We build bagging and stacking lines for feed, cement and fertiliser, and we want our own four-axis palletizing robot arm instead of buying one in for every line. Count on 60 a year. It has to carry 470 kg, gripper included, at 3,150 mm reach, and the load must stay level all the way. Pallets stand all round it, so it turns 180° either way from straight ahead. Speeds are 85°/s for the turn, 80°/s for each of the two arm motions and 165°/s at the tool. It should come back to a place within 1 mm, and hold a full load wherever it stops when the power fails.

The halls are dusty, so IP54. Supply is three-phase 380 V, with 26.9 kW of motors in all. Our grippers fit ISO 9409-1-200-6-M12 and need 6 bar air and ten signals at the tool. The arm bolts to a 1.1 m square plinth. Fitters bring it in with a truck that lifts 2,500 kg, on forks of 140 x 50 mm that spread to 1 m over their outsides. It works in a fenced cell, and ISO 10218 applies.

Aim for a build cost under 35,000 dollars without the cabinet. We have mills, lathes, grinders, gear cutting, sheet and plate cutting, a press brake, welding and a paint shop. Around us are foundries for iron, steel and light metal, forges, plastics and rubber moulders, a heat treater, a board assembler and the usual bearing and drive dealers. Our own fitters service these for years, so they must be able to get at motors, grease points and cables.

The designer's answer:

**1. What the load asks**

The load weighs 470 × 9.81 = 4.6 kN. At 3,150 mm it tilts the base with 14.5 kN·m before the arm's own weight is counted. With the arm, I estimate 24 kN·m at rest, 35 at work and 49 in an emergency stop. For the turn, the load alone is 470 × 3.15² = 4,660 kg·m².

**2. Reach from two nearly equal arms**

The shoulder stands 270 mm out and 750 mm up. The lower arm is 1,285 mm between pivots, the forearm 1,335 mm, and the tool sits 300 mm beyond the wrist. The controller keeps 20° to 160° between the arms. At 160° they span 2,580 mm, so the reach is 270 + 2,580 + 300 = 3,150 mm.

**3. The forearm's drive stays at the shoulder**

A motor and reducer at the elbow would save a crank and a link. They weigh about 145 kg, though, and add 145 × 9.81 × 1.285 = 1.8 kN·m to the lower arm's drive, which has no room for it (decision 5). So a 465 mm crank on the shoulder's axis moves the forearm's equally long tail through a push link.

At 160° the link's lever shrinks to 465 × sin 20° = 159 mm. The loaded forearm's 8 kN·m then pulls it with about 50 kN. A straight link would hit the lower arm's hub, of 165 mm radius, so it bends round it.

**4. Links keep the load level**

A driven wrist would need a fifth motor to hold 470 × 9.81 × 0.3 = 1.4 kN·m, outside the power and cost limits. Two more parallelograms, joined by a bell crank at the elbow, tie the wrist to the turret and need no power. The worst lever is 133 mm, at the rear link with the lower arm 40° back. With the wrist's own weight that gives about 12 kN.

**5. Motors chosen to leave out a balancer**

- **Lower arm, level:** about 800 kg of load and links at the elbow give 800 × 9.81 × 1.285 = 10.1 kN·m. The arm itself brings this to about 11.5.
- **Its drive:** a 7.5 kW motor of 48 N·m through 300:1 at 85% gives 12.2 kN·m. A spring or gas balancer would ease it, but costs money and service. I leave it out, but the 6% margin rests on estimated masses and stays open until the parts are weighed. Eyes on turret and arm can take one later.
- **Forearm:** the same motor and reducer hold about 6.7 kN·m. A 115 kg counterweight on the crank takes off 0.9 of what it would otherwise be. The drive could hold without it, but would run warmer.
- **Turn:** the same motor, through 34:106 spur gears and a 67.5:1 reducer, gives 8.5 kN·m.
- **Tool:** 4.4 kW through 110:1 gives 1.6 kN·m.

Three motors, alike but for the forearm's weaker brake and black paint, and two like reducers keep buying and spares cheap. The four motors total 26.9 kW.

**6. Two drives share one shoulder**

The drives face each other in the turret's cheeks. The forearm drive's peak could pull the link with 22.5 / 0.159 = 141 kN, which the controller caps at 75. If crank and lower arm each hung on its own reducer, those 75 kN would still act about 143 mm from the reducer's middle, a tilt of 11 kN·m. With the lower arm level, most of the turn's rated 8.5 would add to it, about 18 in all against a rated 15. A crossed-roller bearing, 160 × 295 × 35 mm, therefore joins crank and lower arm. The pull closes through it, and both cheeks carry the arm.

**7. A hollow turn, and a stop beyond half a turn**

Cables need the centre, so the motor stands 210 mm off the axis and the reducer is hollow round a tube of 70 mm bore. A fixed stop would cost the width of toe and stop from the 360° of travel. A swinging dog gives way 22° to either side, and its buffers land at about 180.7°. If they crush, its tail meets a step in the base at 183°. A full-speed run bends the dog, which is then replaced.

**8. Iron where it is stiff, aluminium where it is lifted**

At 60 a year a pattern pays, while welded boxes would need jigs, long seams and stress relief each time. The big links are sand-cast ductile iron, machined only at fits; this serves the cost aim. The lower arm's walls are 22 mm, and its windowed front wall about 55 mm or more along most of its length, because the turn twists it when it stands upright. The turret's cheeks have webs of 30 to 32 mm.

The wrist housing is aluminium. In iron it would add an estimated 35 kg, or 0.4 kN·m, to the lower arm's drive. The counterweight is plain plate, 200 mm thick.

**9. Pivots and lines that last in dust**

Eighteen tapered-roller bearings, preloaded by shims or ground spacers, take the play out. Seal lips point outward, so old grease leaves and dust stays out. The harness twists in a loop in the base. The wrist's lines cross elbow and wrist in free loops, and air and signals end under the wrist.

**Making**

- Castings: sand cast, the iron ones of grade EN-GJS-500-7; milled and bored; elbow ears and wrist pilots honed in line; painted with fits masked.
- Pins and shafts: quenched and tempered 42CrMo4, turned and ground.
- Caps, spacers, end plates, elbow and gear covers, tool flange: turned C45.
- Motor plates: C45 plate, milled, with both pilots ground in one holding.
- Spur gears: hobbed last, on ground bores, so no quench warps the teeth.
- Sheet covers, gaskets, carrier shims and stop dog: laser cut; counterweight: flame cut.
- Bought: motors with brakes and encoders, reducers, bearings, seals, buffers, connectors and screws.

**Assembly and service**

1. Fit dog, connector panel and service cover to the base.
2. Screw the turn's reducer on from below, close the bottom, and lower the turret on.
3. Join lower arm, crank, bearing and both reducers on the bench. Lower them between the cheeks, shim them and fit the motors.
4. Add anchor, forearm and bell crank, then push link, counterweight and rear link.
5. Fit the turn's motor, the bench-built wrist and the upper link.
6. Open the base's side covers, pull in the harness and close them. Grease, set the zeros with pins and run in.

Motors come off outward or upward. A shoulder motor takes its brake along, so the arm must first rest on a buffer, with the gripper off. For the lower arm's motor, the lower arm goes 40° back with the forearm level, and its brake button lets it down the last 2°. The bare arm then presses on the rear buffer with (330 × 9.81 × 1.285 + 1,400) × sin 42° = 3.7 kN·m. For the forearm's motor, the arms are folded until the crank meets the buffer on the lower arm. Only about 0.5 kN·m keeps it there, so a lashing strap round both arms, which isn't in the model yet and must come with the robot, bars the forearm from lifting. An axis whose motor is dead is let down by its button, on a hoist. Pivots have grease nipples, and each reducer has an inlet and a drain.

**Check against the brief**

Not yet in the model below: the lashing strap, and larger buffers, stop dog, dog's pin and turret's toe. All hold up its release.

- **470 kg:** holding torque isn't shown yet; 11.5 of 12.2 kN·m at the worst place leaves 6%, on estimated masses. If the weighed parts use that up, a balancer must go on the eyes. Strength is to be tested: I estimate 145 MPa in the lower arm and 135 in the crank. At the drive's peak with the arms stretched, the crank would reach about 135 × 141 / 50 = 380 MPa and the shoulder bearing about 170 of its static 173 kN, so the controller caps the forearm's torque to keep the link's pull under 75 kN: 12 kN·m at 160° between the arms, and the full 22.5 only from 40° to 140°. In a power failure it can't, and an 80 N·m brake like the lower arm's could pull up to 24 / 0.159 = 151 kN. The forearm's motor therefore has a brake of 40 N·m, which pulls 12 / 0.159 = 75 kN, or about 90 with the reducer's friction. That puts 135 × 90 / 50 = 243 MPa in the crank, whose iron yields at about 300. The forearm stops later for it: sinking at full speed with a full load, it runs on an estimated 25°, or 0.6 m at the wrist, which is to be tested. The turn bearings' rated 35 kN·m of tilt is used up at work and exceeded by the estimated 49 of an emergency stop, so the supplier must clear it or the stop must be softened. Life isn't shown: the capped 75 kN can bring the crank to 135 × 75 / 50 = 203 MPa time after time, so fatigue of the castings and wear of bearings and reducers must be reckoned for the buyer's cycles, and the crank thickened if it falls short.
- **3,150 mm:** met, at 160° between the arms.
- **Level load:** met in the links' geometry; their give under load is to be tested.
- **180° either way:** met as drawn, buffers at 180.7°; the toe and the buffers' walls are as cast, so each robot is to be checked.
- **Speeds:** the gearing allows them; 80°/s is 4,000 rpm, the motor's limit. Rated torque lasts only to 43°/s on the turn and 30°/s on the arms. Lifting a full load at 80°/s from a level arm asks 11.5 × 1.4 / 0.85 = 19 kW of a 7.5 kW motor, and 11.5 kN·m of a reducer rated 9 at 15 rpm. That is short-time duty: the mean load of a cycle on motor and reducer is to be worked out first, then tested, and if it is too high the lower arm needs its balancer.
- **1 mm:** to be tested.
- **Holding without power:** met; through 300:1 the lower arm's 80 N·m brake holds 24 kN·m against 11.5, and the forearm's 40 N·m brake 12 against 6.7. On the lower arm the weaker brake would have only 4% to spare, and a worn one could let the load sink, so the forearm's motor is black and the others are red.
- **IP54:** gasketed and sealed, to be tested.
- **380 V, 26.9 kW:** power met; the motors are rated at 400 V, and 380 V is 5% less, within the 10% by which 400 V mains may usually vary. 80°/s on 380 V is to be tested.
- **Tool face, air and signals:** met with six M12 threads, a pin hole and a 125 mm centring bore, a 12 mm hose and a 12-pole socket. The flange's rim, 234 mm across, isn't made to centre a gripper; the buyer has yet to say whether any of theirs centres there, which would take another flange.
- **Plinth:** met, 950 mm square.
- **Truck:** size met, mass to be checked; an estimated 2,210 kg, and fork openings of 156 × 90 mm, 912 mm over their outsides. Balance on the forks is to be tested. So that it can't tip, it rides folded, with the lower arm 40° back and the forearm 30° down. That brings its centre of mass to an estimated 30 mm from the foot's middle; with the forearm level and the lower arm 20° back it would lie about 110 mm out, near the end of the 300 mm long fork openings. Facing straight ahead, the elbow would keep the foot's middle 1,040 mm from the mast. So the arm is turned 67° anticlockwise, seen from above, and the truck comes from behind the base. The middle is then about 500 mm from the mast and the centre of mass about 530. A truck's 2,500 kg usually holds only to 500 mm; with the front axle 450 mm behind the forks' faces, 2,500 × 950 / 980 = 2,420 kg are left, which is to be checked on the truck's own plate.
- **Service:** motors come off from outside; access to every grease point is to be tried. With the robot bolted down, the harness loop in the base is reached only through the two side openings. Changing a cable that way is still to be tried, and the openings must grow if it can't be done.
- **ISO 10218:** missed so far at the stops, the rest to be assessed. The lower arm's buffers and the turn's dog stop a full-speed run only together with the brake. The forearm's can't be counted on even then: its weaker brake needs about 25°, and iron meets iron within 5° past the controller's limit, so a power failure near that limit can crush them too. All must be enlarged to stop it alone, and with them the dog's pin and the turret's toe, which could otherwise give before a stronger dog; their sizes are to be worked out, for 7.2 kJ on the turn and for each arm's full-speed run, and may add weight.
- **60 a year and 35,000 dollars:** not costed, so neither is shown; prices for castings and drives, and the shop's hours, must be added up before release. Sand castings, shared drives and the missing balancer serve both.

Other weak spots: the wrist's power cable bends to an estimated 5.6 diameters at the shoulder and to 90 / 14 = 6.4 at the wrist. Flexing cable usually wants 7.5 or more, so the bends must be widened or a cable found whose maker allows them. A few thick junctions in turret and crank are hard to feed, and the foundry must plan risers and chills for them. The first castings get an ultrasonic check.

design.py (build123d, millimetres) builds the pieces and their assembly, and ends with product, the parts list, where each made piece names the folder of its shop programs. Its other words: bodies: what moves as one, the first standing still; joins: how the copies of a body hold; joints: a tree, each at 0 in the pose drawn; stops: copies that meet at the end of a range; loops: pins that close a linkage; couples: gears, screws, belts and cables; followers: pushed along until they touch; cables: drawn only; order: each copy with the way it comes from, and how far; show: about six seconds of the product at work; stands: false if it is held, hung or bolted down; mounted: what a wall, door or bench holds; pushed: stays until it is moved on; carries: the load of its use; yearly: how many are made in a year; spec: the ratings, loads, sizes and flows of such a product; drives: what moves each axis; tools: tool points with their payload; unit: two parts of one bought reducer or screw. Part 1 of 5:

FILE: design.py
"""Four-axis palletizing robot, 470 kg at 3,150 mm: cast links, three parallelograms, cycloidal drives."""
import math
from typing import NamedTuple

from build123d import *


# ---------------------------------------------------------------- skeleton
SHOULDER_OUT, SHOULDER_UP = 270, 750
LOWER_ARM, FOREARM, CRANK = 1285, 1335, 465   # between pivots; the forearm's tail is as long as the crank
LEVEL_REAR = (422, 296)      # anchor from the shoulder, and the bell crank's rear eye from the elbow
LEVEL_FRONT = (-438, 297)    # the bell crank's front eye from the elbow, and the wrist's eye from its pivot
TOOL_OUT, TOOL_DOWN = 300, 230
LEAN, DROOP = 20, 1.3
DRAFT, POCKET_DRAFT = 1.2, 6
LEAD_IN = 1
JOURNAL, SLIP = 0.01, 0.05   # on the shaft's diameter: k5 in a bearing or an H7 eye; a pilot's play
TUBE_PRESS, CENTRING, CASE_SLIP, PILOT_SLIP = 0.09, 0.03, 0.1, 0.2   # the same for the cable tube, the pilots between a motor and its reducer, the large reducers and the shoulder bearing, and the pilots that only place
RUBBER_PRESS, LIP_PRESS, BUSH_PRESS = 0.3, 1, 2   # the same for a seal's rim, its lip, and a cable bush
TOOLING_D = 5                # clamping holes in the castings

# ---------------------------------------------------------------- link pivots: ISO 355 32010, 50 x 80 x 20
PIN_D, PIVOT_BORE, PIVOT_WIDTH, PIVOT_CUP = 50, 80, 20, 15.5
CAP_D, CAP_T, CAP_SPIGOT, CAP_CIRCLE, CAP_SCREWS = 120, 12, 10, 53, 6
CAP_SHIM, PIN_SHIM = 0.5, 1   # chosen to set the bearings' preload
BOSS_R = 63
SPACER_D, SPACER_L, SEAL_T, SEAL_BORE = 60, 16, 8, 72
CAGE_D, CAGE_L, GREASE_WAY = 77, 6, 12   # free room for the cage at a cup's thin face; the hole along a pin
EAR, EAR_GAP = 44, 2                 # a fork holds one bearing in each ear
BOSS_L, BOSS_GAP, EYE_L, EYE_R = 59, 2.5, 50, 50   # a levelling boss holds two, back to back
PIN_HEAD_D, PIN_HEAD_T, LOCK_L = 60, 5, 25
END_PLATE_D, END_PLATE_T, END_CIRCLE = 96, 12, 14
PUSH_HALF, TIP_HALF = 29, 55         # what the forks straddle
PUSH_FORK, WRIST_FORK = PUSH_HALF + EAR_GAP + EAR, TIP_HALF + EAR_GAP + EAR
REAR_EYE_Y, UPPER_Y, LINK_HALF = 294, 190, 15
REAR_Y = REAR_EYE_Y + EYE_L / 2
REAR_CAP_Y = REAR_EYE_Y - BOSS_GAP - BOSS_L
WRIST_CAP_Y = UPPER_Y - LINK_HALF - BOSS_GAP - BOSS_L
FRONT_CAP_Y = UPPER_Y + LINK_HALF + BOSS_GAP + BOSS_L

# ---------------------------------------------------------------- elbow: ISO 355 32013, 65 x 100 x 23
ELBOW_D, ELBOW_BORE, ELBOW_WIDTH, ELBOW_CUP = 65, 100, 23, 17.5
ELBOW_SPACER_D, ELBOW_SEAL_T, ELBOW_WAIST, ELBOW_HEAD_T, DISTANCE_D = 80, 10, 90, 6, 75
HUB_HALF, FORK_IN, FORK_NEAR, FORK_FAR, ELBOW_PLATE_Y = 95, 98, -212, 200, -190
HUB_SHOULDER = FORK_IN - SPACER_L - ELBOW_WIDTH
FORK_PLAY, COLLAR_D, COLLAR_FROM = 0.1, 88, 4   # the end plate draws the fork shut; collars hold tube and ring within the shaft's lead-in
BELL_NEAR, BELL_FAR, BELL_RING = 203, 286, 12
BELL_SHOULDER = FORK_FAR + SPACER_L + ELBOW_WIDTH
ELBOW_HEAD_Y = BELL_SHOULDER + BELL_RING + ELBOW_WIDTH
COVER_D, COVER_CIRCLE, COVER_SPIGOT = 170, 75, 3

# ---------------------------------------------------------------- base
FOOT, FOOT_CUT, FOOT_RELIEF, FOOT_TOP, PAD_TOP, PAD_FROM, PAD_HALF = 950, 100, 10, 27, 36, 250, 92
PEDESTAL_TOP, PEDESTAL_UNDER, PEDESTAL_SEAT_R = 160, 116, 220
POCKET_L, POCKET_FROM, POCKET_TOP, POCKET_WALL = 300, 284, 154, 16
ANCHOR_D, ANCHOR_AT, JACK_AT = 22, [(420, 275), (345, 345), (275, 420)], [(420, 345), (345, 420)]
PANEL_X, PANEL_Y, PANEL_Z, PANEL_W, PANEL_H, PANEL_T, PANEL_RIM = 300, 18, 97, 236, 112, 5, 16
SERVICE_ANGLE, SERVICE_W = 135, 104   # the cover that carries the board, with its cell and fuse
PANEL_SCREWS = [(y, z) for y in (-110, -37, 37, 110) for z in (-48, 48)]
SERVICE_SCREWS = [(y, z) for y in (-44, 44) for z in (-48, 48)]
GASKET_T, LIMITER_D, LIMITER_T = 6, 10, 4   # foam follows the cast frames; spacers stop its squeeze at a third
BOTTOM_R, BOTTOM_T, BOTTOM_Z, BOTTOM_CIRCLE, BOTTOM_SCREWS = 318, 2, 9, 307, 16   # the cover under the base's hollow
BASE_EARTH, CLIP_ANGLE, CLIP_R, CLIP_HOLE_Y, CLIP_T, LOOP_RIM = (250, -36, 126), -24, 180, 47, 1.5, 4
TUBE_D, TUBE_BORE, TUBE_FROM, TUBE_TO = 80, 70, 128, 487

# ---------------------------------------------------------------- turret
SKIRT_Z, SKIRT_FLANGE, SKIRT_R, SKIRT_WALL_R, RIBS, RIB_T = 248, 40, 270, 227, 15, 18
FLOOR_Z, FLOOR_T, FLOOR_R, DECK_Z, DECK_R, CEILING_Z, GEAR_ROOM_R = 396, 20, 325, 480, 140, 459, 168
CHEEK_IN, CHEEK_WEB, CHEEK_OUT, RING_OUT, RING_R, RECESS_R = 230, 262, 300, 306, 208, 176
CARRIER_Y, CARRIER_SHIM, PLATE_Y, PLATE_D, PLATE_T = 218, 1, 256, 312, 16
CARRIER_PILOT, CARRIER_RECESS = 240, 7   # the motor plate's spigot passes the cheek and centres in the reducer's carrier
CHEEK_BORE, CHEEK_SEAT_Y = CARRIER_PILOT + PILOT_SLIP, CARRIER_Y + CARRIER_SHIM
PLATE_SPIGOT = PLATE_Y - PLATE_T - CARRIER_Y + CARRIER_RECESS - 0.3
LUG_AT, LUG_R, LUG_HOLE, LUG_IN, LUG_OUT = (-76, 312), 55, 76, 254, 301
CABLE_HOLE_AT, CABLE_HOLE_D = (-88, 490), 100
TONGUE_X, TONGUE_Z = -484, 502
ANCHOR_T, ANCHOR_ROW, ANCHOR_SCREWS, ANCHOR_DOWELS = 28, 105, (255, 320, 385, 425), (287, 352)

# ---------------------------------------------------------------- stops and mastering holes
# Each buffer of A2 and A3 is met within two degrees past the controller's limit and gives a third of its height before iron meets iron. It bears the full load with the
# brake released, or the drive's rated torque; a run at full speed it stops only together with the brake,
# and on A3, whose brake is weaker, perhaps not even then.
REAR_STOP, LOW_STOP, HIGH_STOP = 48, -15.5, 115.5   # lower arm and crank, from the rear horizontal
FOLD_STOP = 19.3                                  # between the arms
FRONT_BUFFER_X, FRONT_BUFFER_Y, WELL_Z, WELL_R, TROUGH_Z, TROUGH_Y = -430, 46, 469, 46, 490, (-150, 110)
LOW_BUFFER_AT = (150, 110)
REAR_BUFFER_AT, HIGH_BUFFER_AT = (256, 283, -113), (262, 42, 190)   # radius and angle about the shoulder, and y
FOLD_BUFFER_AT, STRETCH_BUFFER_AT = (250, 5, -6), (1005, 50, -48)   # on the back of the lower arm: along it, y, across it
# A1's dog swings aside, so that the turret reaches 180 degrees either way. Its buffer lands at 180.7, and at 183 its tail meets a step in the base, with the head 50 above the toe's
# underside. There it holds the drive's peak torque without yielding. A run at full speed and reach (7.2 kJ) bends the head, and ends near 192 with the brake; the dog is then renewed.
DOG_ANGLE, DOG_Z, DOG_R, DOG_T, DOG_PIN, DOG_PIN_L, DOG_PLAY = 45, 146, 296, 25, 25, 90, 1
DOG_SWING, DOG_BACKSTOP, DOG_HEAD, DOG_HEAD_HALF, DOG_NECK_HALF, DOG_HUB_R = 22, 28, 170, 17, 23, 38
DOG_LEVER, DOG_TAIL, DOG_TAIL_HALF, DOG_STEP = 55, 120, 30, 100   # from the pin to the buffers, to the tail's end and to the top of the step
TOE_R, TOE_HALF, TOE_TIP_HALF, TOE_T = 330, 21.5, 16, 46
MASTER_D, SMALL_MASTER_D, A1_MASTER_R = 12, 6, 281   # a pin through two reamed holes gives an axis its zero again

# ---------------------------------------------------------------- A1 spur stage
MODULE, PINION_TEETH, WHEEL_TEETH, BACKLASH, A1_MOTOR_ANGLE = 3, 34, 106, 0.12, -59
GEAR_CENTRES = MODULE * (PINION_TEETH + WHEEL_TEETH) / 2
WHEEL_Z, WHEEL_T, WHEEL_BORE, WHEEL_CIRCLE = 424, 30, 108, 68
PINION_Z, PINION_T, PINION_HUB_D, PINION_HUB_L = 422, 34, 70, 12
SLEEVE_D, SLEEVE_BEARING_D, SLEEVE_BEARING_T = 100, 125, 13   # ISO 15 61820
GEAR_COVER_D, GEAR_COVER_T, GEAR_COVER_SPIGOT, GEAR_COVER_CIRCLE, TUBE_SEAL_D = 170, 12, 3, 75, 100

# ---------------------------------------------------------------- arms
DRUM_R, DRUM_BACK, DRUM_FLOOR, POCKET_D, POCKET_Y, DRAIN_Y = 205, 44, 62, 344, 66, 78
# A crossed-roller ring, 160 x 295 x 35, joins lower arm and crank on the shoulder's axis. The push link's pull closes through it, and both cheeks and
# both reducers bear the arm together: with 470 kg and A1's rated torque the cheeks take 90 MPa at most, the crank 135 and the lower arm 145
SHOULDER_BORE, SHOULDER_D, SHOULDER_T, SHOULDER_Y, SHOULDER_SPIGOT = 160, 295, 35, 7, 6
SHOULDER_INNER_R, SHOULDER_OUTER_R, SHOULDER_CIRCLES, SHOULDER_SCREWS, SHOULDER_SINK = 108, 119, (92, 135), 12, 11
ARM_HUB_R, CRANK_HUB_R, CABLE_SLOT_Y = 165, 186, -14
ARM_HALF, ARM_FORK_HALF, ARM_WALL = 100, 145, 22
BALANCER_AT, BALANCER_BOSS, BALANCER_HOLE, BALANCER_Y = (1120, 31), 132, 84, 155
FOREARM_WALL, FOREARM_HUB_R = 20, 85
CRANK_NEAR, CRANK_STEP, CRANK_FAR, WEIGHT_SEAT, WEIGHT_NEAR, WEIGHT_FAR = 66, 132, 154, 695, 50, 250
WEIGHT_SCREWS = [(y, v) for y in (86, 132) for v in (-44, 30)]
WEIGHT_DOWELS = [(y, -7) for y in (86, 132)]
WRIST_R, WRIST_TOP, WRIST_UNDER, UPRIGHT_NEAR, UPRIGHT_FAR = 150, -35, -126, 105, 150
FLANGE_D, FLANGE_T, FLANGE_SPIGOT = 234, 32, 4
TOOL_CIRCLE, TOOL_PILOT, TOOL_SCREW, TOOL_PIN = 100, 125, 12, 12   # ISO 9409-1-200-6-M12
OUTLET_X, OUTLET_Y, SHELF_Z = -119, 24, (-56, -48)   # air and wires for the gripper end between the wrist's arms

# ---------------------------------------------------------------- connector panel and board
POWER_AT, POWER_CUT, POWER_SCREWS = (-30, -17), (112, 35), (65, 17.5)   # EN 175301-801 size 24 B: cut-out, half the screws' pitch
SIGNAL_SOCKET = (78, 20, 28, 14)   # across, up, barrel, half the screws' square
TOOL_SOCKET_AT, AIR_UNION_AT, BULKHEAD_D, BULKHEAD_L = (40, 22), (68, -20), 20, 22
BUTTONS, BUTTON_D, BUTTON_L = [(x, 24) for x in range(-84, 7, 30)], 16, 26
BOARD_W, BOARD_H, BOARD_T, BOARD_LIFT = 60, 72, 1.6, 12
BOARD_HOLES = [(x, y) for x in (-25, 25) for y in (-31, 31)]
CELL_AT, CELL_PEGS = (-0.5, -5.8), 16.95   # Bulgin BX0123 holder


class Motor(NamedTuple):
    side: float
    length: float
    flange: float
    spigot: float
    circle: float
    screw: int
    shaft: float
    shaft_l: float
    key: float


class Buffer(NamedTuple):
    d: float
    high: float
    stud: int
    stud_l: float


class Reducer(NamedTuple):
    """Radii, and heights above the carrier's output face."""
    carrier: float
    seat: float
    bearing: float
    case: float
    flange: float
    case_z: tuple
    flange_z: tuple
    lip: float
    height: float
    hole: float
    crank: float
    sun: float
    case_circle: float
    case_screws: int
    face_seal: float
    slip: float = CASE_SLIP


BUFFER, SMALL_BUFFER = Buffer(80, 40, 12, 14), Buffer(60, 30, 10, 12)
MAIN_MOTOR = Motor(174, 318, 18, 114.3, 100, 12, 42, 70, 12)
WRIST_MOTOR = Motor(142, 255, 14, 110, 82.5, 10, 32, 58, 10)
A1_REDUCER = Reducer(215, 172, 194, 205, SKIRT_R, (18, 116), (18, SKIRT_Z - PEDESTAL_TOP), 30, 122, 62.5, 122, 54, 245, 30, 115)
ARM_REDUCER = Reducer(160, 142, 165, 177, DRUM_R, (2, 122), (2, 48), 28, 130, 35, 90, 20, 191, 24, 113.5)
A4_REDUCER = Reducer(96, 84, 102, FLANGE_D / 2, 148, (2, 80), (58, 72), 14, 82, 20, 50, 14, 134, 12, 30, SLIP)
MOTOR_PILOT, ENCODER_R, ENCODER_L, SOCKET_L, PLANET_T = 8, 36, 60, 14, 14
A1_CARRIER_CIRCLE, ARM_CARRIER_CIRCLE, A4_CARRIER_CIRCLE, GREASE_CIRCLE = 185, 136, 74, 104
A1_RATIO, ARM_RATIO, A4_RATIO = 67.5, 300, 110

# ISO 4762 and ISO 261: pitch, tap drill, clearance hole, head, key
SCREWS = {3: (0.5, 2.5, 3.4, 5.5, 2.5), 4: (0.7, 3.3, 4.5, 7, 3), 6: (1, 5, 6.6, 10, 5), 8: (1.25, 6.8, 9, 13, 6),
          10: (1.5, 8.5, 11, 16, 8), 12: (1.75, 10.2, 13.5, 18, 10), 16: (2, 14, 17.5, 24, 14)}
BONDED_T, LOCK_WASHER_T, LUG_T = 1, {4: 0.5, 6: 0.7}, 1
PLUG_PITCH, PLUG_L = 1.5, 10   # DIN 906
DRILL_POINT = 118
X, Y, Z = Vector(1, 0, 0), Vector(0, 1, 0), Vector(0, 0, 1)


# ================================================================ drawing aids
def polar(r, angle):
    return r * math.cos(math.radians(angle)), r * math.sin(math.radians(angle))


def circle_of(r, count, start=0):
    return [polar(r, start + 360 * k / count) for k in range(count)]


def on_side(points, y, centre=(0, 0)):
    return [Vector(centre[0] + u, y, centre[1] + v) for u, v in points]


def on_top(points, z, centre=(0, 0)):
    return [Vector(centre[0] + x, centre[1] + y, z) for x, y in points]


def side_plane(y):
    return Plane.XZ.offset(-y)


def link_at(pivot, angle=0):
    return Pos(pivot[0], 0, pivot[1]) * Rot(0, -angle, 0)


def point(frame, u, v, y=0):
    return (frame * Pos(u, y, v)).position


def pivot(frame, at):
    return point(frame, *at).X, point(frame, *at).Z


def facing(at, way, across=None):
    """A place whose z points along way."""
    return Location(Plane(at, x_dir=across or (Y if abs(way.X) > 0.9 else X), z_dir=way))


def axis_of(place, way=Z):
    return (place * Pos(way)).position - place.position


def around(u, v, r):
    """A node of an outline that passes round a boss; a plain (u, v, r) is a corner rounded by r."""
    return u, v, r, True


def tangent(a, b):
    """The line that leaves circle a and meets circle b, each (centre, signed radius): its two ends."""
    run = b[0] - a[0]
    out = run.normalized().rotate(Axis.Z, -math.degrees(math.acos((a[1] - b[1]) / run.length)))
    return a[0] + out * a[1], b[0] + out * b[1]


def outline(nodes, inset=0, spare=0):
    """A face of lines and arcs through nodes that run anticlockwise, drawn in by inset; its corners bear spare more."""
    spots = [(Vector(n[0], n[1]), n[2] if len(n) > 3 else 0) for n in nodes]
    ways = [(b - a).normalized() for a, b in map(tangent, spots, spots[1:] + spots[:1])]
    wheels = []
    for k, (node, (at, r)) in enumerate(zip(nodes, spots)):
        if not r:
            r = math.copysign(node[2], ways[k - 1].cross(ways[k]).Z)
            at = at + Z.cross(ways[k - 1] + ways[k]) * (r / (1 + ways[k - 1].dot(ways[k])))
        left = r - inset
        small = 2 + spare if r > 0 else -2
        if left / small < 1:
            at, left = at + Z.cross(ways[k - 1] + ways[k]) * ((small - left) / (1 + ways[k - 1].dot(ways[k]))), small
        wheels.append((at, left))
    lines, edges = list(map(tangent, wheels, wheels[1:] + wheels[:1])), []
    for k, (start, end) in enumerate(lines):
        edges += [Edge.make_tangent_arc(lines[k - 1][1], ways[k - 1], start), Edge.make_line(start, end)]
    return Face(Wire(edges))


def lean(height, angle=DRAFT):
    return abs(height) * math.tan(math.radians(angle))


def creases(solid, least=25):
    """The edges at which the surface breaks."""
    faces = {}
    for face in solid.faces():
        for edge in face.edges():
            faces.setdefault(edge, []).append(face)
    return [e for e, f in faces.items() if len(f) == 2 and f[0].normal_at(e @ 0.5).get_angle(f[1].normal_at(e @ 0.5)) > least]


def tapered(face, plane, wide, narrow, angle):
    """A face on plane(wide), drawn out to plane(narrow) with draft."""
    run = plane(narrow).origin - plane(wide).origin
    solid = Solid.extrude(plane(wide) * face, run)
    walls = [f for f in solid.faces() if abs(f.normal_at().dot(run.normalized())) < 0.5]
    return solid.draft(walls, Plane(plane(wide).origin, z_dir=run), angle)


def slab(nodes, start, end, parting, edge=0, inset=0, plane=side_plane):
    """An outline given thickness from start to end, drafted both ways from the parting, with rounded edges."""
    wide = min(max(parting, start), end)
    face = outline(nodes, inset + lean(wide - parting), edge + lean(max(wide - start, end - wide)))
    halves = [tapered(face, plane, wide, h, DRAFT) for h in (start, end) if h != wide]
    solid = (halves[0] + halves[1:]).solid() if halves[1:] else halves[0]
    return solid.fillet(edge, creases(solid)) if edge else solid


def recess(nodes, floor, mouth, inset=0, edge=4):
    """A cast pocket that opens from floor to mouth, with a rounded foot."""
    solid = tapered(outline(nodes, inset, edge + lean(floor - mouth, POCKET_DRAFT)), side_plane, mouth, floor, POCKET_DRAFT)
    return solid.fillet(edge, [e for e in solid.edges() if abs(e.center().Y - floor) < 0.01])


def window(nodes, half, parting):
    """A cast opening, drafted both ways from the parting."""
    face = outline(nodes, -lean(half, POCKET_DRAFT / 2))
    return tapered(face, side_plane, parting - half, parting, POCKET_DRAFT / 2) + tapered(face, side_plane, parting + half, parting, POCKET_DRAFT / 2)


def spun(section, at=Vector(), way=Z):
    """A half section of (radius, height) turned about way."""
    face = Face(Wire.make_polygon([(r, 0, h) for r, h in section]))
    return Plane(at, z_dir=way) * Solid.revolve(face, 360, Axis.Z)


def swept(nodes, inset=0):
    """An outline of (radius, y) turned about the shoulder's axis; what lies at a radius under 0 is left off."""
    return Solid.revolve((outline(nodes, inset) & Face.make_rect(800, 800, Plane((400, 0, 0)))).face(), 360, Axis.Y)


def boss(centre, r, start, end, parting):
    """A drafted round boss across the arm; r is its radius at the parting."""
    levels = [start, parting, end] if start < parting < end else [start, end]
    return spun([(0, start), *((r - lean(h - parting), h) for h in levels), (0, end)], Vector(centre[0], 0, centre[1]), Y)


def ring(inner, outer, start, end, at=Vector(), way=Z):
    return spun([(inner, start), (outer, start), (outer, end), (inner, end)], at, way)


def block(x, y, z):
    return Solid.make_box(abs(x[1] - x[0]), abs(y[1] - y[0]), abs(z[1] - z[0]), Plane((min(x), min(y), min(z))))


def prism(face, plane, length):
    return Solid.extrude(plane * face, plane.z_dir * length)


def crosswise(nodes, start, end):
    """An outline given thickness from one y to another, without draft: it is formed by a core."""
    return prism(outline(nodes), side_plane(end), end - start)


def root_fillet(solid, plane, r):
    """The fillet round a solid that stands on plane, on a thin plate by which it is sunk into its ground."""
    sheet = Face.make_rect(FOOT, FOOT)
    foot = ((solid & prism(sheet, plane, r + 1)) + prism(sheet, plane, -2)).solid()
    ground = foot.faces().filter_by(lambda f: f.inner_wires())[0]
    return foot.fillet(r, ground.inner_wires()[0].edges())


def oblong(x, y, r):
    return [(x[0], y[0], r), (x[1], y[0], r), (x[1], y[1], r), (x[0], y[1], r)]


def slot(start, end, width, v=0):
    return [around(start + width / 2, v, width / 2), around(end - width / 2, v, width / 2)]


def plan(near, far=None, inset=0, reach=400):
    """What lies between two side walls, each a row of (u, distance from the middle, radius)."""
    nodes = [(u, -y, r) for u, y, r in near] + (far or near)[::-1]
    return prism(outline(nodes, inset), Plane.XY.offset(-reach), 2 * reach)


def broken(section):
    """A half section whose third numbers, chamfers, are worked in."""
    points = []
    for k, node in enumerate(section):
        at, beside = Vector(*node[:2]), (section[k - 1], section[(k + 1) % len(section)])
        points += [tuple(at + (Vector(*n[:2]) - at).normalized() * node[2])[:2] for n in beside] if len(node) > 2 else [node]
    return points


def turned(section):
    """The sketch that a turned piece is revolved from."""
    return Plane.XZ * Face(Wire.make_polygon(broken(section)))


def bush(bore, outside, length, edge=0.5):
    return [(bore / 2, 0, edge), (outside / 2, 0, edge), (outside / 2, length, edge), (bore / 2, length, edge)]


class Holes(NamedTuple):
    """Like holes: their mouths, the way into the metal, and (diameter, depth) from the mouth down."""
    kind: str
    at: list
    way: Vector
    steps: tuple
    blind: bool = False
    fine: float = 0

    @property
    def pitch(self):
        return self.fine or SCREWS[self.steps[0][0]][0]

    def solids(self):
        section, top = [(0, 0)], 0
        for d, depth in self.steps:
            section += [(d / 2, top, LEAD_IN) if self.kind == "bored" and not top else (d / 2, top), (d / 2, depth)]
            top = depth
        if self.kind == "bored":
            section[1:2] = [(section[1][0] + LEAD_IN, 0), (section[1][0], LEAD_IN)]
        tool = spun([*section, (0, top + self.blind * d / 2 / math.tan(math.radians(DRILL_POINT / 2)))])
        return [Plane(at, z_dir=self.way) * tool for at in self.at]


def bored(at, way, *steps):
    return Holes("bored", at, way, steps)


def drilled(at, way, d, depth):
    return Holes("drilled", at, way, ((d, depth),))


def clearance(at, way, m, depth, sunk=0):
    head = ((SCREWS[m][3] + (1 if m < 8 else 2), sunk),) if sunk else ()
    return Holes("drilled", at, way, (*head, (SCREWS[m][2], depth)))


def tapped(at, way, m, depth, through=False):
    pitch, core = SCREWS[m][:2]
    return Holes("tapped", at, way, ((m, depth),) if through else ((m, depth), (core, depth + math.ceil(3 * pitch))), not through)


def drain(at, way, m, depth, blind=False):
    """A way for spent grease, with the thread of its plug."""
    return Holes("tapped", [at], way, ((m, PLUG_L + 2), (m - PLUG_PITCH, depth)), blind, PLUG_PITCH)


def buffer_tap(seat, buffer):
    return tapped([seat.position], -axis_of(seat), buffer.stud, buffer.stud_l + 3)


def reamed(at, way, d, depth, through=False):
    return Holes("reamed", at, way, ((d, depth),), not through)


def tooling(at, way, depth):
    """Holes by which a casting is screwed to the machine's table."""
    return drilled(at, way, TOOLING_D, depth)


def machine(*features):
    """Cuts holes into the part that is being built."""
    add([s for f in features for s in f.solids()], mode=Mode.SUBTRACT)


def threads(*features):
    return [{"male": False, "d": f.steps[0][0], "pitch": f.pitch, "from": list(at), "to": list(at + f.way * f.steps[0][1])}
            for f in features if f.kind == "tapped" for at in f.at]


CAP_POINTS, COVER_POINTS, END_POINTS = circle_of(CAP_CIRCLE, CAP_SCREWS, 90), circle_of(COVER_CIRCLE, 2), circle_of(END_CIRCLE, 3, 30)
CAP_TAP = 14


def cap_taps(centre, y, way, points=CAP_POINTS):
    return tapped(on_side(points, y, centre), way, 6, CAP_TAP)


def boss_seat(centre, y, way):
    """The seat of two bearings and their seal in a levelling boss, with its cap's screws."""
    return [bored(on_side([centre], y), way, (PIVOT_BORE, CAP_SPIGOT + 2 * PIVOT_CUP), (CAGE_D, CAP_SPIGOT + 2 * PIVOT_CUP + CAGE_L), (SEAL_BORE, BOSS_L)), cap_taps(centre, y, way)]


def ear_seat(centre, half, side):
    """The seat of one bearing and its seal in the ear of a fork, with its cap's screws."""
    return [bored(on_side([centre], side * half), Y * -side, (PIVOT_BORE, EAR)), cap_taps(centre, side * half, Y * -side)]


def eye(centre, y, way, length):
    return bored(on_side([centre], y), way, (PIN_D, length))


def hub_port(y, r):
    """The hole of a grease nipple under a hub of radius r at the elbow."""
    return Holes("tapped", [Vector(0, y, -r)], Z, ((8, 12), (SCREWS[8][1], r - ELBOW_WAIST / 2 + 1)))


def pin_lock(centre, r, angle):
    """The hole of the set screw that keeps a pin in an eye of radius r."""
    out = on_side([polar(1, angle)], 0)[0]
    return tapped([on_side([centre], 0)[0] + out * r], -out, 8, r - PIN_D / 2 + 1, True)


# ================================================================ base
H = FOOT / 2
FOOT_OUTLINE = [(p.X, p.Y, 4) for k in range(4) for p in (Vector(H, H - FOOT_CUT).rotate(Axis.Z, 90 * k), Vector(H - FOOT_CUT, H).rotate(Axis.Z, 90 * k))]
PAD_KNEE = PAD_FROM + PAD_HALF * math.sqrt(2)
PAD_OUTLINE = [(H + 9, PAD_FROM, 4), (H + 9, H + 9, 4), (PAD_FROM, H + 9, 4), (PAD_FROM, PAD_KNEE, 40), (120, PAD_FROM, 4), (PAD_FROM, 120, 4), (PAD_KNEE, PAD_FROM, 40)]
PEDESTAL = [(0, 12, 2), (322, 12, 2), (322, FOOT_TOP - 2, 2), (292, FOOT_TOP + 6, 26), (264, PEDESTAL_TOP - 4, 10), (0, PEDESTAL_TOP - 4, 2)]
PEDESTAL_ROOM = [(0, 0), (252, 0), (232, PEDESTAL_UNDER - 14), (218, PEDESTAL_UNDER), (0, PEDESTAL_UNDER)]
BASE_RIB_FROM, BASE_RIB_T, BASE_RIB_Z = 80, 24, 88   # the harness loops under the ribs
BASE_RIBS = [CLIP_ANGLE + 60 * k for k in range(6)]
MARK_X, MARK_HALF, POST_HALF = (-306, -274), 24, 36   # the post and the block that line up at A1's zero
A1_CARRIER_POINTS, A1_SINK = [polar(A1_CARRIER_CIRCLE, rib + 12 * k) for rib in BASE_RIBS for k in range(1, 5)], 2
BOTTOM_POINTS = circle_of(BOTTOM_CIRCLE, BOTTOM_SCREWS, 180 / BOTTOM_SCREWS)
AT_PANEL_FRAME = facing(Vector(PANEL_X, PANEL_Y, PANEL_Z), X)
AT_SERVICE_FRAME = Rot(0, 0, SERVICE_ANGLE) * facing(Vector(PANEL_X, 0, PANEL_Z), X)
FRAMES = [(AT_PANEL_FRAME, PANEL_W, PANEL_SCREWS), (AT_SERVICE_FRAME, SERVICE_W, SERVICE_SCREWS)]
AT_CLIP_SEAT = Rot(0, 0, CLIP_ANGLE) * facing(Vector(CLIP_R - CLIP_HOLE_Y, 0, BASE_RIB_Z), -Z)
AT_DOG = Rot(0, 0, DOG_ANGLE) * facing(Vector(DOG_R, 0, DOG_Z), X)   # x along the pedestal's rim, y up, z outward
DOG_BOX_TOP = 50
DOG_BOX, DOG_BOX_Z = [(-104, -126, 3), (104, -126, 3), (104, DOG_BOX_TOP, 24), (-104, DOG_BOX_TOP, 24)], (-56, DOG_T + 34)
# The box's legs carry the robot's tilt into the pad, and run out there as ribs; the one beside the fork pocket lies under the fork's way
DOG_RIB_FROM, DOG_RIB_TO, DOG_RIB_FOOT, DOG_RIB_R, DOG_RIB_Y = DOG_R + DOG_BOX_Z[1] - 2, 500, 20, 90, [(-108, -82), (84, 140)]
DOG_RIB = [(DOG_R, DOG_RIB_FOOT, 2), (DOG_RIB_TO, DOG_RIB_FOOT, 2), (DOG_RIB_TO, PAD_TOP, 2), (DOG_RIB_FROM, PAD_TOP, DOG_RIB_R), (DOG_RIB_FROM, DOG_Z, 2), (DOG_R, DOG_Z, 2)]
DOG_STEP_FILLET, FORK_FILLET = 10, 20   # at the step's foot and at the fork's way


def cover_outline(width):
    return oblong((-width / 2, width / 2), (-PANEL_H / 2, PANEL_H / 2), 6)


def cover_window(width):
    return oblong((PANEL_RIM - width / 2, width / 2 - PANEL_RIM), (PANEL_RIM - PANEL_H / 2, PANEL_H / 2 - PANEL_RIM), 5)


def corners(points):
    return [(sx * x, sy * y) for sx in (1, -1) for sy in (1, -1) for x, y in points]


TUBE_SEAT = bored([Z * PEDESTAL_TOP], -Z, (TUBE_D, PEDESTAL_TOP - TUBE_FROM), (TUBE_BORE, PEDESTAL_TOP - PEDESTAL_UNDER))
A1_PILOT_D, A1_PILOT_L = 200, 6
A1_PILOT = bored([Z * PEDESTAL_TOP], -Z, (A1_PILOT_D, A1_PILOT_L + 1), *TUBE_SEAT.steps)
A1_CARRIER_HOLES = clearance(on_top(A1_CARRIER_POINTS, PEDESTAL_UNDER), Z, 16, PEDESTAL_TOP - PEDESTAL_UNDER, A1_SINK)
ANCHOR_BOLTS = drilled(on_top(corners(ANCHOR_AT), PAD_TOP), -Z, ANCHOR_D, PAD_TOP)
DRAIN_OUT, DRAIN_FROM, DRAIN_R, DRAIN_Z = Vector(*polar(1, BASE_RIBS[3])), 274, 72, 134   # A1's grease leaves under the reducer
A1_DRAIN = drain(DRAIN_OUT * DRAIN_FROM + Z * DRAIN_Z, -DRAIN_OUT, 20, DRAIN_FROM - DRAIN_R + 4, True)
DOG_LOCK = tapped([(AT_DOG * Pos(0, DOG_BOX_TOP, DOG_T + 18)).position], -Z, 8, DOG_BOX_TOP - DOG_PIN / 2 + 1, True)   # for the set screw that keeps the dog's pin
BASE_HOLES = [tapped(on_top(corners(JACK_AT), PAD_TOP), -Z, 16, PAD_TOP, True),
              *(tapped([(frame * Pos(at)).position for at in screws], -axis_of(frame), 6, 14) for frame, _, screws in FRAMES),
              tapped([Vector(BASE_EARTH)], -X, 6, 14), tapped([AT_CLIP_SEAT.position], Z, 6, 16), tapped(on_top(BOTTOM_POINTS, BOTTOM_Z), Z, 6, 10),
              A1_DRAIN, Holes("drilled", [DRAIN_OUT * DRAIN_R + Z * (PEDESTAL_TOP - A1_PILOT_L - 1)], -Z, ((14, PEDESTAL_TOP - A1_PILOT_L - 1 - DRAIN_Z),), True),
              DOG_LOCK, reamed([(AT_DOG * Pos(0, 0, DOG_BOX_Z[1])).position], -axis_of(AT_DOG), DOG_PIN, DOG_PIN_L),
              reamed([Vector(-A1_MASTER_R, 0, SKIRT_Z - 6)], -Z, SMALL_MASTER_D, 16)]


def level(z):
    return Plane.XY.offset(z)


def base_casting(stock=0):
    with BuildPart() as base:
        add(slab(FOOT_OUTLINE, FOOT_RELIEF, FOOT_TOP, FOOT_RELIEF, plane=level))
        rim = slab(FOOT_OUTLINE, -stock, PAD_TOP, FOOT_RELIEF, plane=level)
        pad = slab(PAD_OUTLINE, FOOT_RELIEF, PAD_TOP, FOOT_RELIEF, edge=0, plane=level)
        sole = slab(oblong((PAD_FROM, H + 9), (PAD_FROM, H + 9), 8), -stock, FOOT_RELIEF, FOOT_RELIEF, plane=level)
        with PolarLocations(0, 4):
            add(rim & (pad + sole))
        revolve(Plane.XZ * (outline([(x or -20, z, r) for x, z, r in PEDESTAL]) & Face.make_rect(800, 800, Plane((400, 0, 0)))), Axis.Z)
        add(spun([(0, PEDESTAL_UNDER), (PEDESTAL_SEAT_R + 2, PEDESTAL_UNDER), (PEDESTAL_SEAT_R, PEDESTAL_TOP + 4), (0, PEDESTAL_TOP + 4)]) & block((-H, H), (-H, H), (0, PEDESTAL_TOP + stock)))
        # fork pockets
        hood = [(POCKET_FROM - 60, FOOT_TOP - 8, 3), (H - 1.5, FOOT_TOP - 8, 3), (H - 4.5, POCKET_TOP, 24), (POCKET_FROM - 60, POCKET_TOP, 3)]
        pocket = prism(outline(hood), Plane.YZ.offset(-POCKET_L), 2 * POCKET_L) & slab(oblong((-POCKET_L / 2 - 1, POCKET_L / 2 + 1), (0, FOOT), 4), 0, 2 * POCKET_TOP, 0, plane=level)
        add([pocket, pocket.rotate(Axis.Z, 180)])
        # ribbed zero post, the frames of panel and service cover, the bottom cover's land, the drain's boss, the dog's box
        mark = [(MARK_X[0], SKIRT_Z - 6, 6), (MARK_X[0], 138, 12), (-255, 90, 3), (-255, 150, 3), (MARK_X[1], 166, 6), (MARK_X[1], SKIRT_Z - 6, 3)]
        add(crosswise(mark, -POST_HALF, POST_HALF) - prism(outline(oblong((MARK_X[0] - 9, MARK_X[0] + 14), (14 - POST_HALF, POST_HALF - 14), 5)), level(PEDESTAL_TOP - 10), 100))
        add([frame * block((-width / 2 - 3, width / 2 + 3), (FOOT_TOP - 4 - PANEL_Z, PANEL_H / 2 + 3), (-100, 0)) for frame, width, _ in FRAMES])
        add(ring(0, BOTTOM_R, BOTTOM_Z - stock, FOOT_RELIEF + 2))
        add(ring(0, 17, PEDESTAL_SEAT_R, DRAIN_FROM, Z * DRAIN_Z, DRAIN_OUT))
        box = AT_DOG * prism(outline(DOG_BOX), level(DOG_BOX_Z[0]), DOG_BOX_Z[1] - DOG_BOX_Z[0]) - ring(0, SKIRT_R + 5, PEDESTAL_TOP + 12, SKIRT_Z)
        ribs = [crosswise(DOG_RIB, -H, H) & slab(oblong((0, FOOT), y, 4), 0, SKIRT_Z, PAD_TOP, plane=level) for y in DOG_RIB_Y]
        fork_room = prism(outline(oblong((POCKET_FROM + POCKET_WALL - 2, H), (PAD_TOP + 11, SKIRT_Z), FORK_FILLET)), Plane.YZ, H)
        add(box + [rib.rotate(Axis.Z, DOG_ANGLE) for rib in ribs] - fork_room)
    return base.part


def dog_room():
    """The slot of the dog, and the window at whose ends its buffers meet a slanted wall and its tail a step."""
    wall = [Vector(DOG_TAIL_HALF + SMALL_BUFFER.high, side * (SMALL_BUFFER.d / 2 + 3) - DOG_LEVER).rotate(Axis.Z, DOG_SWING) for side in (-1, 1)]
    step = [Vector(DOG_TAIL_HALF, -down).rotate(Axis.Z, DOG_BACKSTOP) for down in (DOG_TAIL + DOG_STEP_FILLET + 2, DOG_STEP)]
    ends = [(40, -DOG_TAIL - 6, 100), (step[0].X, step[0].Y, DOG_STEP_FILLET), *((at.X, at.Y, 3) for at in step[1:] + wall), (36, -4, 10), (20, -26, 8)]
    inside = DOG_T / 2 - SMALL_BUFFER.d / 2 - 4
    window = prism(outline(ends + [(-x, y, r) for x, y, r in ends[::-1]]), level(inside), DOG_BOX_Z[1] - inside)
    return AT_DOG * (window + block((-68, 68), (-60, 60), (-DOG_PLAY, DOG_T + DOG_PLAY)))


def base_rooms(past=5):
    """The pedestal's ribbed hollow with its two windows, the two ways for a fork, and the dog's room."""
    under_hoods = prism(outline(oblong((22 - POCKET_L / 2, POCKET_L / 2 - 22), (14 - POCKET_FROM, POCKET_FROM - 14), 20)), level(0), PEDESTAL_UNDER)
    under_hoods -= AT_DOG * block((0, H), (-DOG_Z, 0), (DOG_BOX_Z[0] + 16, 0))
    windows = [frame * (prism(outline(cover_window(width)), level(-110), 110 + past) - block((-width, width), (PEDESTAL_UNDER - 2 - PANEL_Z, PANEL_H), (-120, BASE_EARTH[0] - PANEL_X)))
               for frame, width, _ in FRAMES]
    hollow = (spun(PEDESTAL_ROOM) + under_hoods).cut(*(block((BASE_RIB_FROM, 300), (-BASE_RIB_T / 2, BASE_RIB_T / 2), (BASE_RIB_Z, 200)).rotate(Axis.Z, rib) for rib in BASE_RIBS))
    way = prism(outline(oblong((POCKET_FROM + POCKET_WALL, H - POCKET_WALL - 3), (PAD_TOP + 12, POCKET_TOP - POCKET_WALL), 12)), Plane.YZ.offset(-POCKET_L / 2 - past), POCKET_L + 2 * past)
    return [hollow + windows, way, way.rotate(Axis.Z, 180), dog_room()]


def make_base():
    with BuildPart() as base:
        add(base_casting())
        add(base_rooms(), mode=Mode.SUBTRACT)
        machine(A1_PILOT, A1_CARRIER_HOLES, ANCHOR_BOLTS, *BASE_HOLES)
    return base.part


def make_bottom_cover():
    with BuildPart() as cover:
        with BuildSketch():
            Circle(BOTTOM_R)
            with Locations(*BOTTOM_POINTS):
                Circle(SCREWS[6][2] / 2, mode=Mode.SUBTRACT)
        extrude(amount=BOTTOM_T)
    return cover.part


DOG_SIDE = [(DOG_TAIL_HALF, -DOG_TAIL, 2), (DOG_TAIL_HALF, 14 - DOG_HUB_R, 2), around(0, 0, DOG_HUB_R), (DOG_NECK_HALF, DOG_HUB_R - 6, 12), (DOG_HEAD_HALF, 72, 80),
            (DOG_HEAD_HALF, DOG_HEAD, 4)]   # the neck tapers, so that it bends over its whole length before tail, pin or toe give
DOG_OUTLINE, DOG_EYE = DOG_SIDE + [(-x, *rest) for x, *rest in DOG_SIDE[::-1]], DOG_PIN + 0.6
DOG_BUFFER_SEATS = [facing(Vector(s * DOG_TAIL_HALF, -DOG_LEVER, DOG_T / 2), X * s) for s in (-1, 1)]
DOG_TAP = tapped([DOG_BUFFER_SEATS[0].position], X, SMALL_BUFFER.stud, 2 * DOG_TAIL_HALF, True)


def make_stop_dog():
    with BuildPart() as dog:
        with BuildSketch():
            add(outline(DOG_OUTLINE))
            Circle(DOG_EYE / 2, mode=Mode.SUBTRACT)
        extrude(amount=DOG_T)
        machine(DOG_TAP)
    return dog.part


# ================================================================ turret
SHOULDER = (-SHOULDER_OUT, SHOULDER_UP)
A1_MOTOR_AT = polar(GEAR_CENTRES, A1_MOTOR_ANGLE)
SKIRT_POINTS = circle_of(A1_REDUCER.case_circle, A1_REDUCER.case_screws, 6)
CARRIER_POINTS = [polar(ARM_CARRIER_CIRCLE, 108 + 12 * k) for k in range(28)]
GEAR_COVER_POINTS = circle_of(GEAR_COVER_CIRCLE, 6)
CHEEK_FRONT = [(-400, 800, 10), (-470, 680, 40), (-352, FLOOR_Z, 34)]
NEAR_CHEEK = [*CHEEK_FRONT, (14, FLOOR_Z, 4), (14, 486, 30), (-130, 800, 10)]
FAR_CHEEK = [*CHEEK_FRONT, (203, FLOOR_Z, 4), (203, SHOULDER_UP + 145, 14), (-300, SHOULDER_UP + 145, 10)]
NEAR_PANELS = [[(-412, 590, 6), (-338, FLOOR_Z + 20, 14), (-283, FLOOR_Z + 20, 6), (-283, 590, 6)],
               [(-258, FLOOR_Z + 20, 6), (-8, FLOOR_Z + 20, 6), (-8, 482, 20), (-95, 670, 6), (-258, 670, 6)]]
FAR_PANELS = [NEAR_PANELS[0], [(-258, FLOOR_Z + 20, 6), (183, FLOOR_Z + 20, 10), (183, SHOULDER_UP + 170, 6), (-258, SHOULDER_UP + 170, 6)]]
LUG = (SHOULDER[0] + LUG_AT[0], SHOULDER[1] + LUG_AT[1])
LUG_OUTLINE = [around(*LUG, LUG_R), (LUG[0] - LUG_R - 3, 880, 4), (SHOULDER[0] + 92, 900, 4)]
FRONT_WALL = [(-352, FLOOR_Z, 30), (-300, FLOOR_Z, 3), (-300, FLOOR_Z + FLOOR_T, 3), (-334, FLOOR_Z + FLOOR_T, 14), (-372, TONGUE_Z, 3), (-396, TONGUE_Z, 3)]
SKIRT_ROOM = [(0, SKIRT_Z - 8), (200, SKIRT_Z - 8), (200, 304), (184, 320), (184, 376), (GEAR_ROOM_R, FLOOR_Z + 4), (GEAR_ROOM_R, CEILING_Z), (0, CEILING_Z)]


TOE_SIDE = [(SKIRT_R - 8, 46, 3), (DOG_R - 4, TOE_HALF, 10), (TOE_R, TOE_TIP_HALF, 2)]   # strikes the dog
TOE = [(x, -y, r) for x, y, r in TOE_SIDE] + TOE_SIDE[::-1]
AT_REAR_STOP, AT_HIGH_STOP = link_at(SHOULDER, REAR_BUFFER_AT[1]), link_at(SHOULDER, HIGH_BUFFER_AT[1])
FRONT_SEATS, LOW_SEAT = [Pos(FRONT_BUFFER_X, s * FRONT_BUFFER_Y, WELL_Z) for s in (-1, 1)], Pos(*LOW_BUFFER_AT, DECK_Z)
REAR_SEAT = AT_REAR_STOP * Pos(REAR_BUFFER_AT[0], REAR_BUFFER_AT[2], -BUFFER.high)
HIGH_SEAT = AT_HIGH_STOP * facing(Vector(HIGH_BUFFER_AT[0], HIGH_BUFFER_AT[2], SMALL_BUFFER.high), -Z)
AT_REAR_LUG, AT_HIGH_LUG = link_at((0, 0), REAR_BUFFER_AT[1] - REAR_STOP), link_at((0, 0), HIGH_BUFFER_AT[1] - HIGH_STOP)   # on lower arm and crank

REAR_LUG_Y, HIGH_LUG_Y, LUG_MASTER = (-150, -76), (140, CARRIER_Y - 2), (250, 22)


def motor_points(motor):
    return circle_of(motor.circle, 4, 45)


SKIRT_SEAT = bored([Z * SKIRT_Z], Z, (2 * A1_REDUCER.case, 32))
SKIRT_HOLES = clearance(on_top(SKIRT_POINTS, SKIRT_Z), Z, 12, SKIRT_FLANGE)
SKIRT_REACHED = [(x, y) for x, y in SKIRT_POINTS if abs(y) < CHEEK_IN - 25 and math.dist((x, y), A1_MOTOR_AT) > 0.65 * MAIN_MOTOR.side]
DRIVER_HOLES = drilled(on_top(SKIRT_REACHED, FLOOR_Z + FLOOR_T + 10), -Z, 20, FLOOR_T + 10)   # the screws under cheeks and motor take a ratchet
DECK_SEATS = [bored([Z * DECK_Z], -Z, (SLEEVE_BEARING_D, GEAR_COVER_SPIGOT + SLEEVE_BEARING_T), (SLEEVE_BEARING_D - 6, DECK_Z - CEILING_Z)), bored(on_top([A1_MOTOR_AT], DECK_Z), -Z, (MAIN_MOTOR.spigot, DECK_Z - CEILING_Z))]
DECK_GREASE = [polar(125, angle) for angle in (25, 110)]
DECK_HOLES = [*(tapped([at], -Z, 12, DECK_Z - CEILING_Z + 1, math.hypot(at.X, at.Y) < GEAR_ROOM_R) for at in on_top(motor_points(MAIN_MOTOR), DECK_Z, A1_MOTOR_AT)),
              tapped(on_top(GEAR_COVER_POINTS, DECK_Z), -Z, 6, DECK_Z - CEILING_Z, True),
              tapped(on_top(DECK_GREASE, DECK_Z), -Z, 8, DECK_Z - CEILING_Z, True),
              *(buffer_tap(seat, BUFFER) for seat in (*FRONT_SEATS, LOW_SEAT, REAR_SEAT)), buffer_tap(HIGH_SEAT, SMALL_BUFFER)]
# A1 is pinned at 0, A2 at 20 degrees back and A3 level
TURRET_MASTERS = [reamed([Vector(-A1_MASTER_R, 0, SKIRT_Z + 4)], Z, SMALL_MASTER_D, SKIRT_FLANGE - 8, True),
                  reamed([point(link_at(SHOULDER, 90 - LEAN) * AT_REAR_LUG, *LUG_MASTER, -CHEEK_WEB)], Y, MASTER_D, CHEEK_WEB - CHEEK_IN, True),
                  reamed([point(link_at(SHOULDER) * AT_HIGH_LUG, LUG_MASTER[0], -LUG_MASTER[1], CHEEK_WEB)], -Y, MASTER_D, CHEEK_WEB - CHEEK_IN, True)]
ANCHOR_TAPS = [tapped(on_side([(u, ANCHOR_ROW) for u in ANCHOR_SCREWS], CHEEK_WEB, SHOULDER), -Y, 16, CHEEK_WEB - CHEEK_IN, True),
               reamed(on_side([(u, ANCHOR_ROW) for u in ANCHOR_DOWELS], CHEEK_WEB, SHOULDER), -Y, 12, CHEEK_WEB - CHEEK_IN, True)]
FLOOR_DRAINS = tooling(on_top([polar(300, a) for a in (-36, -12, 12, 36, 156, 180)], FLOOR_Z), Z, FLOOR_T + 10)
LUG_POINTS, CHEEK_TOOLING = circle_of(46, 3, 30), [(-368, 535), (-225, 450)]
ANCHOR_PAD = oblong((SHOULDER[0] + 228, SHOULDER[0] + 448), (SHOULDER_UP + 70, SHOULDER_UP + 138), 12)


def cheek_seat(side):
    return bored(on_side([SHOULDER], side * PLATE_Y), Y * -side, (PLATE_D + 1, PLATE_T), (CHEEK_BORE, PLATE_Y - CHEEK_SEAT_Y))


def cheek_holes(side):
    return [clearance(on_side(CARRIER_POINTS, side * (PLATE_Y - PLATE_T), SHOULDER), Y * -side, 16, PLATE_Y - PLATE_T - CHEEK_SEAT_Y),
            Holes("tapped", on_side(LUG_POINTS, side * LUG_OUT, LUG), Y * -side, ((6, 10), (TOOLING_D, LUG_OUT - LUG_IN))),
            tooling(on_side(CHEEK_TOOLING, side * CHEEK_WEB), Y * -side, CHEEK_WEB - CHEEK_IN)]


def cheek(nodes, panels, stock):
    """A cheek, drawn on the far side: web and rim, the ring round the drive and the balancer's lug."""
    with BuildPart() as side:
        add(slab(nodes, CHEEK_IN, CHEEK_OUT, CHEEK_IN, edge=4))
        add([recess(p, CHEEK_WEB - 2 * (p is FAR_PANELS[1]), CHEEK_OUT + 1) for p in panels], mode=Mode.SUBTRACT)
        add(slab(LUG_OUTLINE, LUG_IN, LUG_OUT - 5, LUG_IN, edge=8))
        add(boss(LUG, LUG_R + 1.5, LUG_IN, LUG_OUT, LUG_IN))
        add(boss(SHOULDER, RING_R + 10, CHEEK_IN, CHEEK_OUT - 12, CHEEK_IN))
        hub = boss(SHOULDER, RING_R + 1, CHEEK_IN, RING_OUT, CHEEK_IN)
        add(hub.fillet(6, hub.edges().filter_by(GeomType.CIRCLE).sort_by(Axis.Y)[-1:]))
        dish = boss(SHOULDER, RECESS_R + 2, PLATE_Y, RING_OUT + 1, RING_OUT + 1)
        add(dish.fillet(5, dish.edges().filter_by(GeomType.CIRCLE).sort_by(Axis.Y)[:1]), mode=Mode.SUBTRACT)
        add(boss(SHOULDER, DRUM_R - 6, CHEEK_SEAT_Y + 3, CHEEK_IN, CHEEK_IN))
        add(ring(0, ARM_REDUCER.carrier, CHEEK_SEAT_Y - stock, CHEEK_IN, Vector(SHOULDER[0], 0, SHOULDER[1]), Y))
        add([boss(at, d / 2 + 1, CHEEK_IN - 1, RING_OUT + 1, RING_OUT + 1) for at, d in ((LUG, LUG_HOLE), (CABLE_HOLE_AT, CABLE_HOLE_D))], mode=Mode.SUBTRACT)
    return side.part


def turret_casting(stock=0):
    with BuildPart() as turret:
        # ribbed skirt, floor and gear housing
        add(spun(broken([(0, SKIRT_Z - stock), (SKIRT_R, SKIRT_Z - stock), (SKIRT_R, SKIRT_Z + SKIRT_FLANGE, 2), (SKIRT_WALL_R, SKIRT_Z + SKIRT_FLANGE, 4), (SKIRT_WALL_R, FLOOR_Z, 6),
                         (FLOOR_R, FLOOR_Z, 3), (FLOOR_R, FLOOR_Z + FLOOR_T, 3), (GEAR_ROOM_R + 16, FLOOR_Z + FLOOR_T, 6), (GEAR_ROOM_R + 16, DECK_Z - 2), (DECK_R, DECK_Z - 2), (DECK_R, DECK_Z + stock), (0, DECK_Z + stock)])))
        with BuildSketch(Plane.XZ) as web:
            with BuildLine():
                Polyline((FLOOR_R - 5, FLOOR_Z + 2), (SKIRT_WALL_R - 5, FLOOR_Z + 2), (SKIRT_WALL_R - 5, SKIRT_Z + 22), (SKIRT_R - 1, SKIRT_Z + 22))
                RadiusArc((SKIRT_R - 1, SKIRT_Z + 22), (FLOOR_R - 5, FLOOR_Z + 2), 260)
            make_face()
        rib = extrude(web.sketch, RIB_T / 2, both=True, mode=Mode.PRIVATE)
        with PolarLocations(0, RIBS):
            add(rib)
        add(block((-H, H), (-CHEEK_OUT - 2, CHEEK_OUT + 2), (0, DECK_Z + 9)), mode=Mode.INTERSECT)   # the floor ends flush with the cheeks
        add(block((-330, -60), (-CHEEK_IN - 5, CHEEK_IN + 5), (FLOOR_Z, FLOOR_Z + FLOOR_T + 10)))
        add(block((0, 195), (200, CHEEK_IN + 5), (FLOOR_Z, FLOOR_Z + FLOOR_T)))
        half = MAIN_MOTOR.side / 2 + 1
        add(Pos(*A1_MOTOR_AT) * prism(outline(oblong((-half, half), (-half, half), 26)), level(FLOOR_Z + 4), DECK_Z + stock - FLOOR_Z - 4))
        add(prism(outline(oblong((6 - DOG_R, -240), (-MARK_HALF, MARK_HALF), 12)), level(SKIRT_Z + 4), SKIRT_FLANGE - 8))
        add(prism(outline(TOE), level(SKIRT_Z + 4), TOE_T).rotate(Axis.Z, DOG_ANGLE + 180))
        # front wall, and the tongue with the well of A2's front buffers
        add(prism(outline(FRONT_WALL, 0.5), side_plane(CHEEK_IN + 5), 2 * CHEEK_IN + 10))
        tongue = prism(outline([(TONGUE_X, TONGUE_Z - 2, 3), (TONGUE_X, TONGUE_Z - 12, 3), (-420, TONGUE_Z - 36, 40), (-360, FLOOR_Z + 24, 3), (-388, TONGUE_Z - 2, 3)]), side_plane(CHEEK_IN), 2 * CHEEK_IN)
        add(tongue & prism(outline([(TONGUE_X - 2, 180, 12), (TONGUE_X - 2, -180, 12), (-400, -215, 20), (-340, -215, 4), (-340, 215, 4), (-400, 215, 20)]), level(FLOOR_Z), 200))
        well = FRONT_BUFFER_Y + WELL_R
        add(crosswise([(TONGUE_X, TROUGH_Z + 4, 3), (TONGUE_X, TROUGH_Z - 10, 3), (-420, TROUGH_Z - 28, 40), (-368, FLOOR_Z + 50, 3), (-380, TROUGH_Z + 4, 3)], TROUGH_Y[0] - 10, TROUGH_Y[1] + 10))
        add(crosswise([(TONGUE_X, TROUGH_Z, 3), (TONGUE_X, WELL_Z - 8, 8), (FRONT_BUFFER_X, WELL_Z - 30, 40), (-356, FLOOR_Z + 14, 3), (-374, TROUGH_Z, 3)], -well - 12, well + 12))
        add([block((TONGUE_X - 5, -340), TROUGH_Y, (TROUGH_Z, TONGUE_Z + 5)),
             prism(outline([around(FRONT_BUFFER_X, s * FRONT_BUFFER_Y, WELL_R) for s in (-1, 1)]), level(WELL_Z), 40)], mode=Mode.SUBTRACT)
        # seats of A2's rear buffer and of A3's two
        (r, _, y), half, seat = REAR_BUFFER_AT, BUFFER.d / 2, -BUFFER.high
        add(AT_REAR_STOP * crosswise([(r - half, seat - 28, 4), (336, seat - 28, 4), (336, seat - 16, 4), (r + half - 1, seat, 4), (r - half, seat, 4)], y - half - 2, y + half + 2))
        add(AT_REAR_STOP * crosswise([(r - half + 2, seat - 20, 4), (r - half + 2, -80, 20), (240, -156, 4), (312, -150, 4), (330, seat - 20, 4)], y - 12, y + 12))
        add(ring(0, half + 2, FLOOR_Z + 4, DECK_Z + stock, Vector(*LOW_BUFFER_AT)))
        (r, _, y), half, seat = HIGH_BUFFER_AT, SMALL_BUFFER.d / 2, SMALL_BUFFER.high
        add(AT_HIGH_STOP * crosswise(oblong((r - half - 2, r + half + 2), (seat, seat + 36), 4), y - half, CHEEK_IN + 5))
        add(AT_HIGH_STOP * crosswise([(195, -10, 4), (r + half + 2, seat - 4, 6), (r + half + 2, seat + 40, 12), (160, 125, 4)], CHEEK_IN + 1, CHEEK_WEB - 2))
        add(cheek(NEAR_CHEEK, NEAR_PANELS, stock).mirror(Plane.XZ))
        add(cheek(FAR_CHEEK, FAR_PANELS, stock))
        add(slab(ANCHOR_PAD, CHEEK_IN + 4, CHEEK_WEB + stock, CHEEK_IN))
    return turret.part


def turret_room():
    """The grease room of the A1 gears."""
    return spun(SKIRT_ROOM) + ring(0, 61, FLOOR_Z + 9, CEILING_Z, Vector(*A1_MOTOR_AT))


def make_turret():
    with BuildPart() as turret:
        add(turret_casting())
        add(turret_room(), mode=Mode.SUBTRACT)
        machine(SKIRT_SEAT, *DECK_SEATS, cheek_seat(-1), cheek_seat(1))
        machine(SKIRT_HOLES, DRIVER_HOLES, FLOOR_DRAINS, *DECK_HOLES, *TURRET_MASTERS, *ANCHOR_TAPS, *cheek_holes(-1), *cheek_holes(1))
    return turret.part


ANCHOR_OUTLINE = [around(*LEVEL_REAR, BOSS_R - 6), (178, 172, 8), (222, 72, 12), (446, 72, 12), (446, 150, 80)]
ANCHOR_WINDOW = [(262, 166, 8), (386, 166, 8), (332, 234, 10)]
ANCHOR_PANEL = [(205, 150, 8), (404, 150, 8), (410, 186, 30), (343, 274, 8), (215, 188, 8)]
ANCHOR_PARTING = CHEEK_WEB + ANCHOR_T / 2
ANCHOR_SEAT = boss_seat(LEVEL_REAR, REAR_CAP_Y, Y)
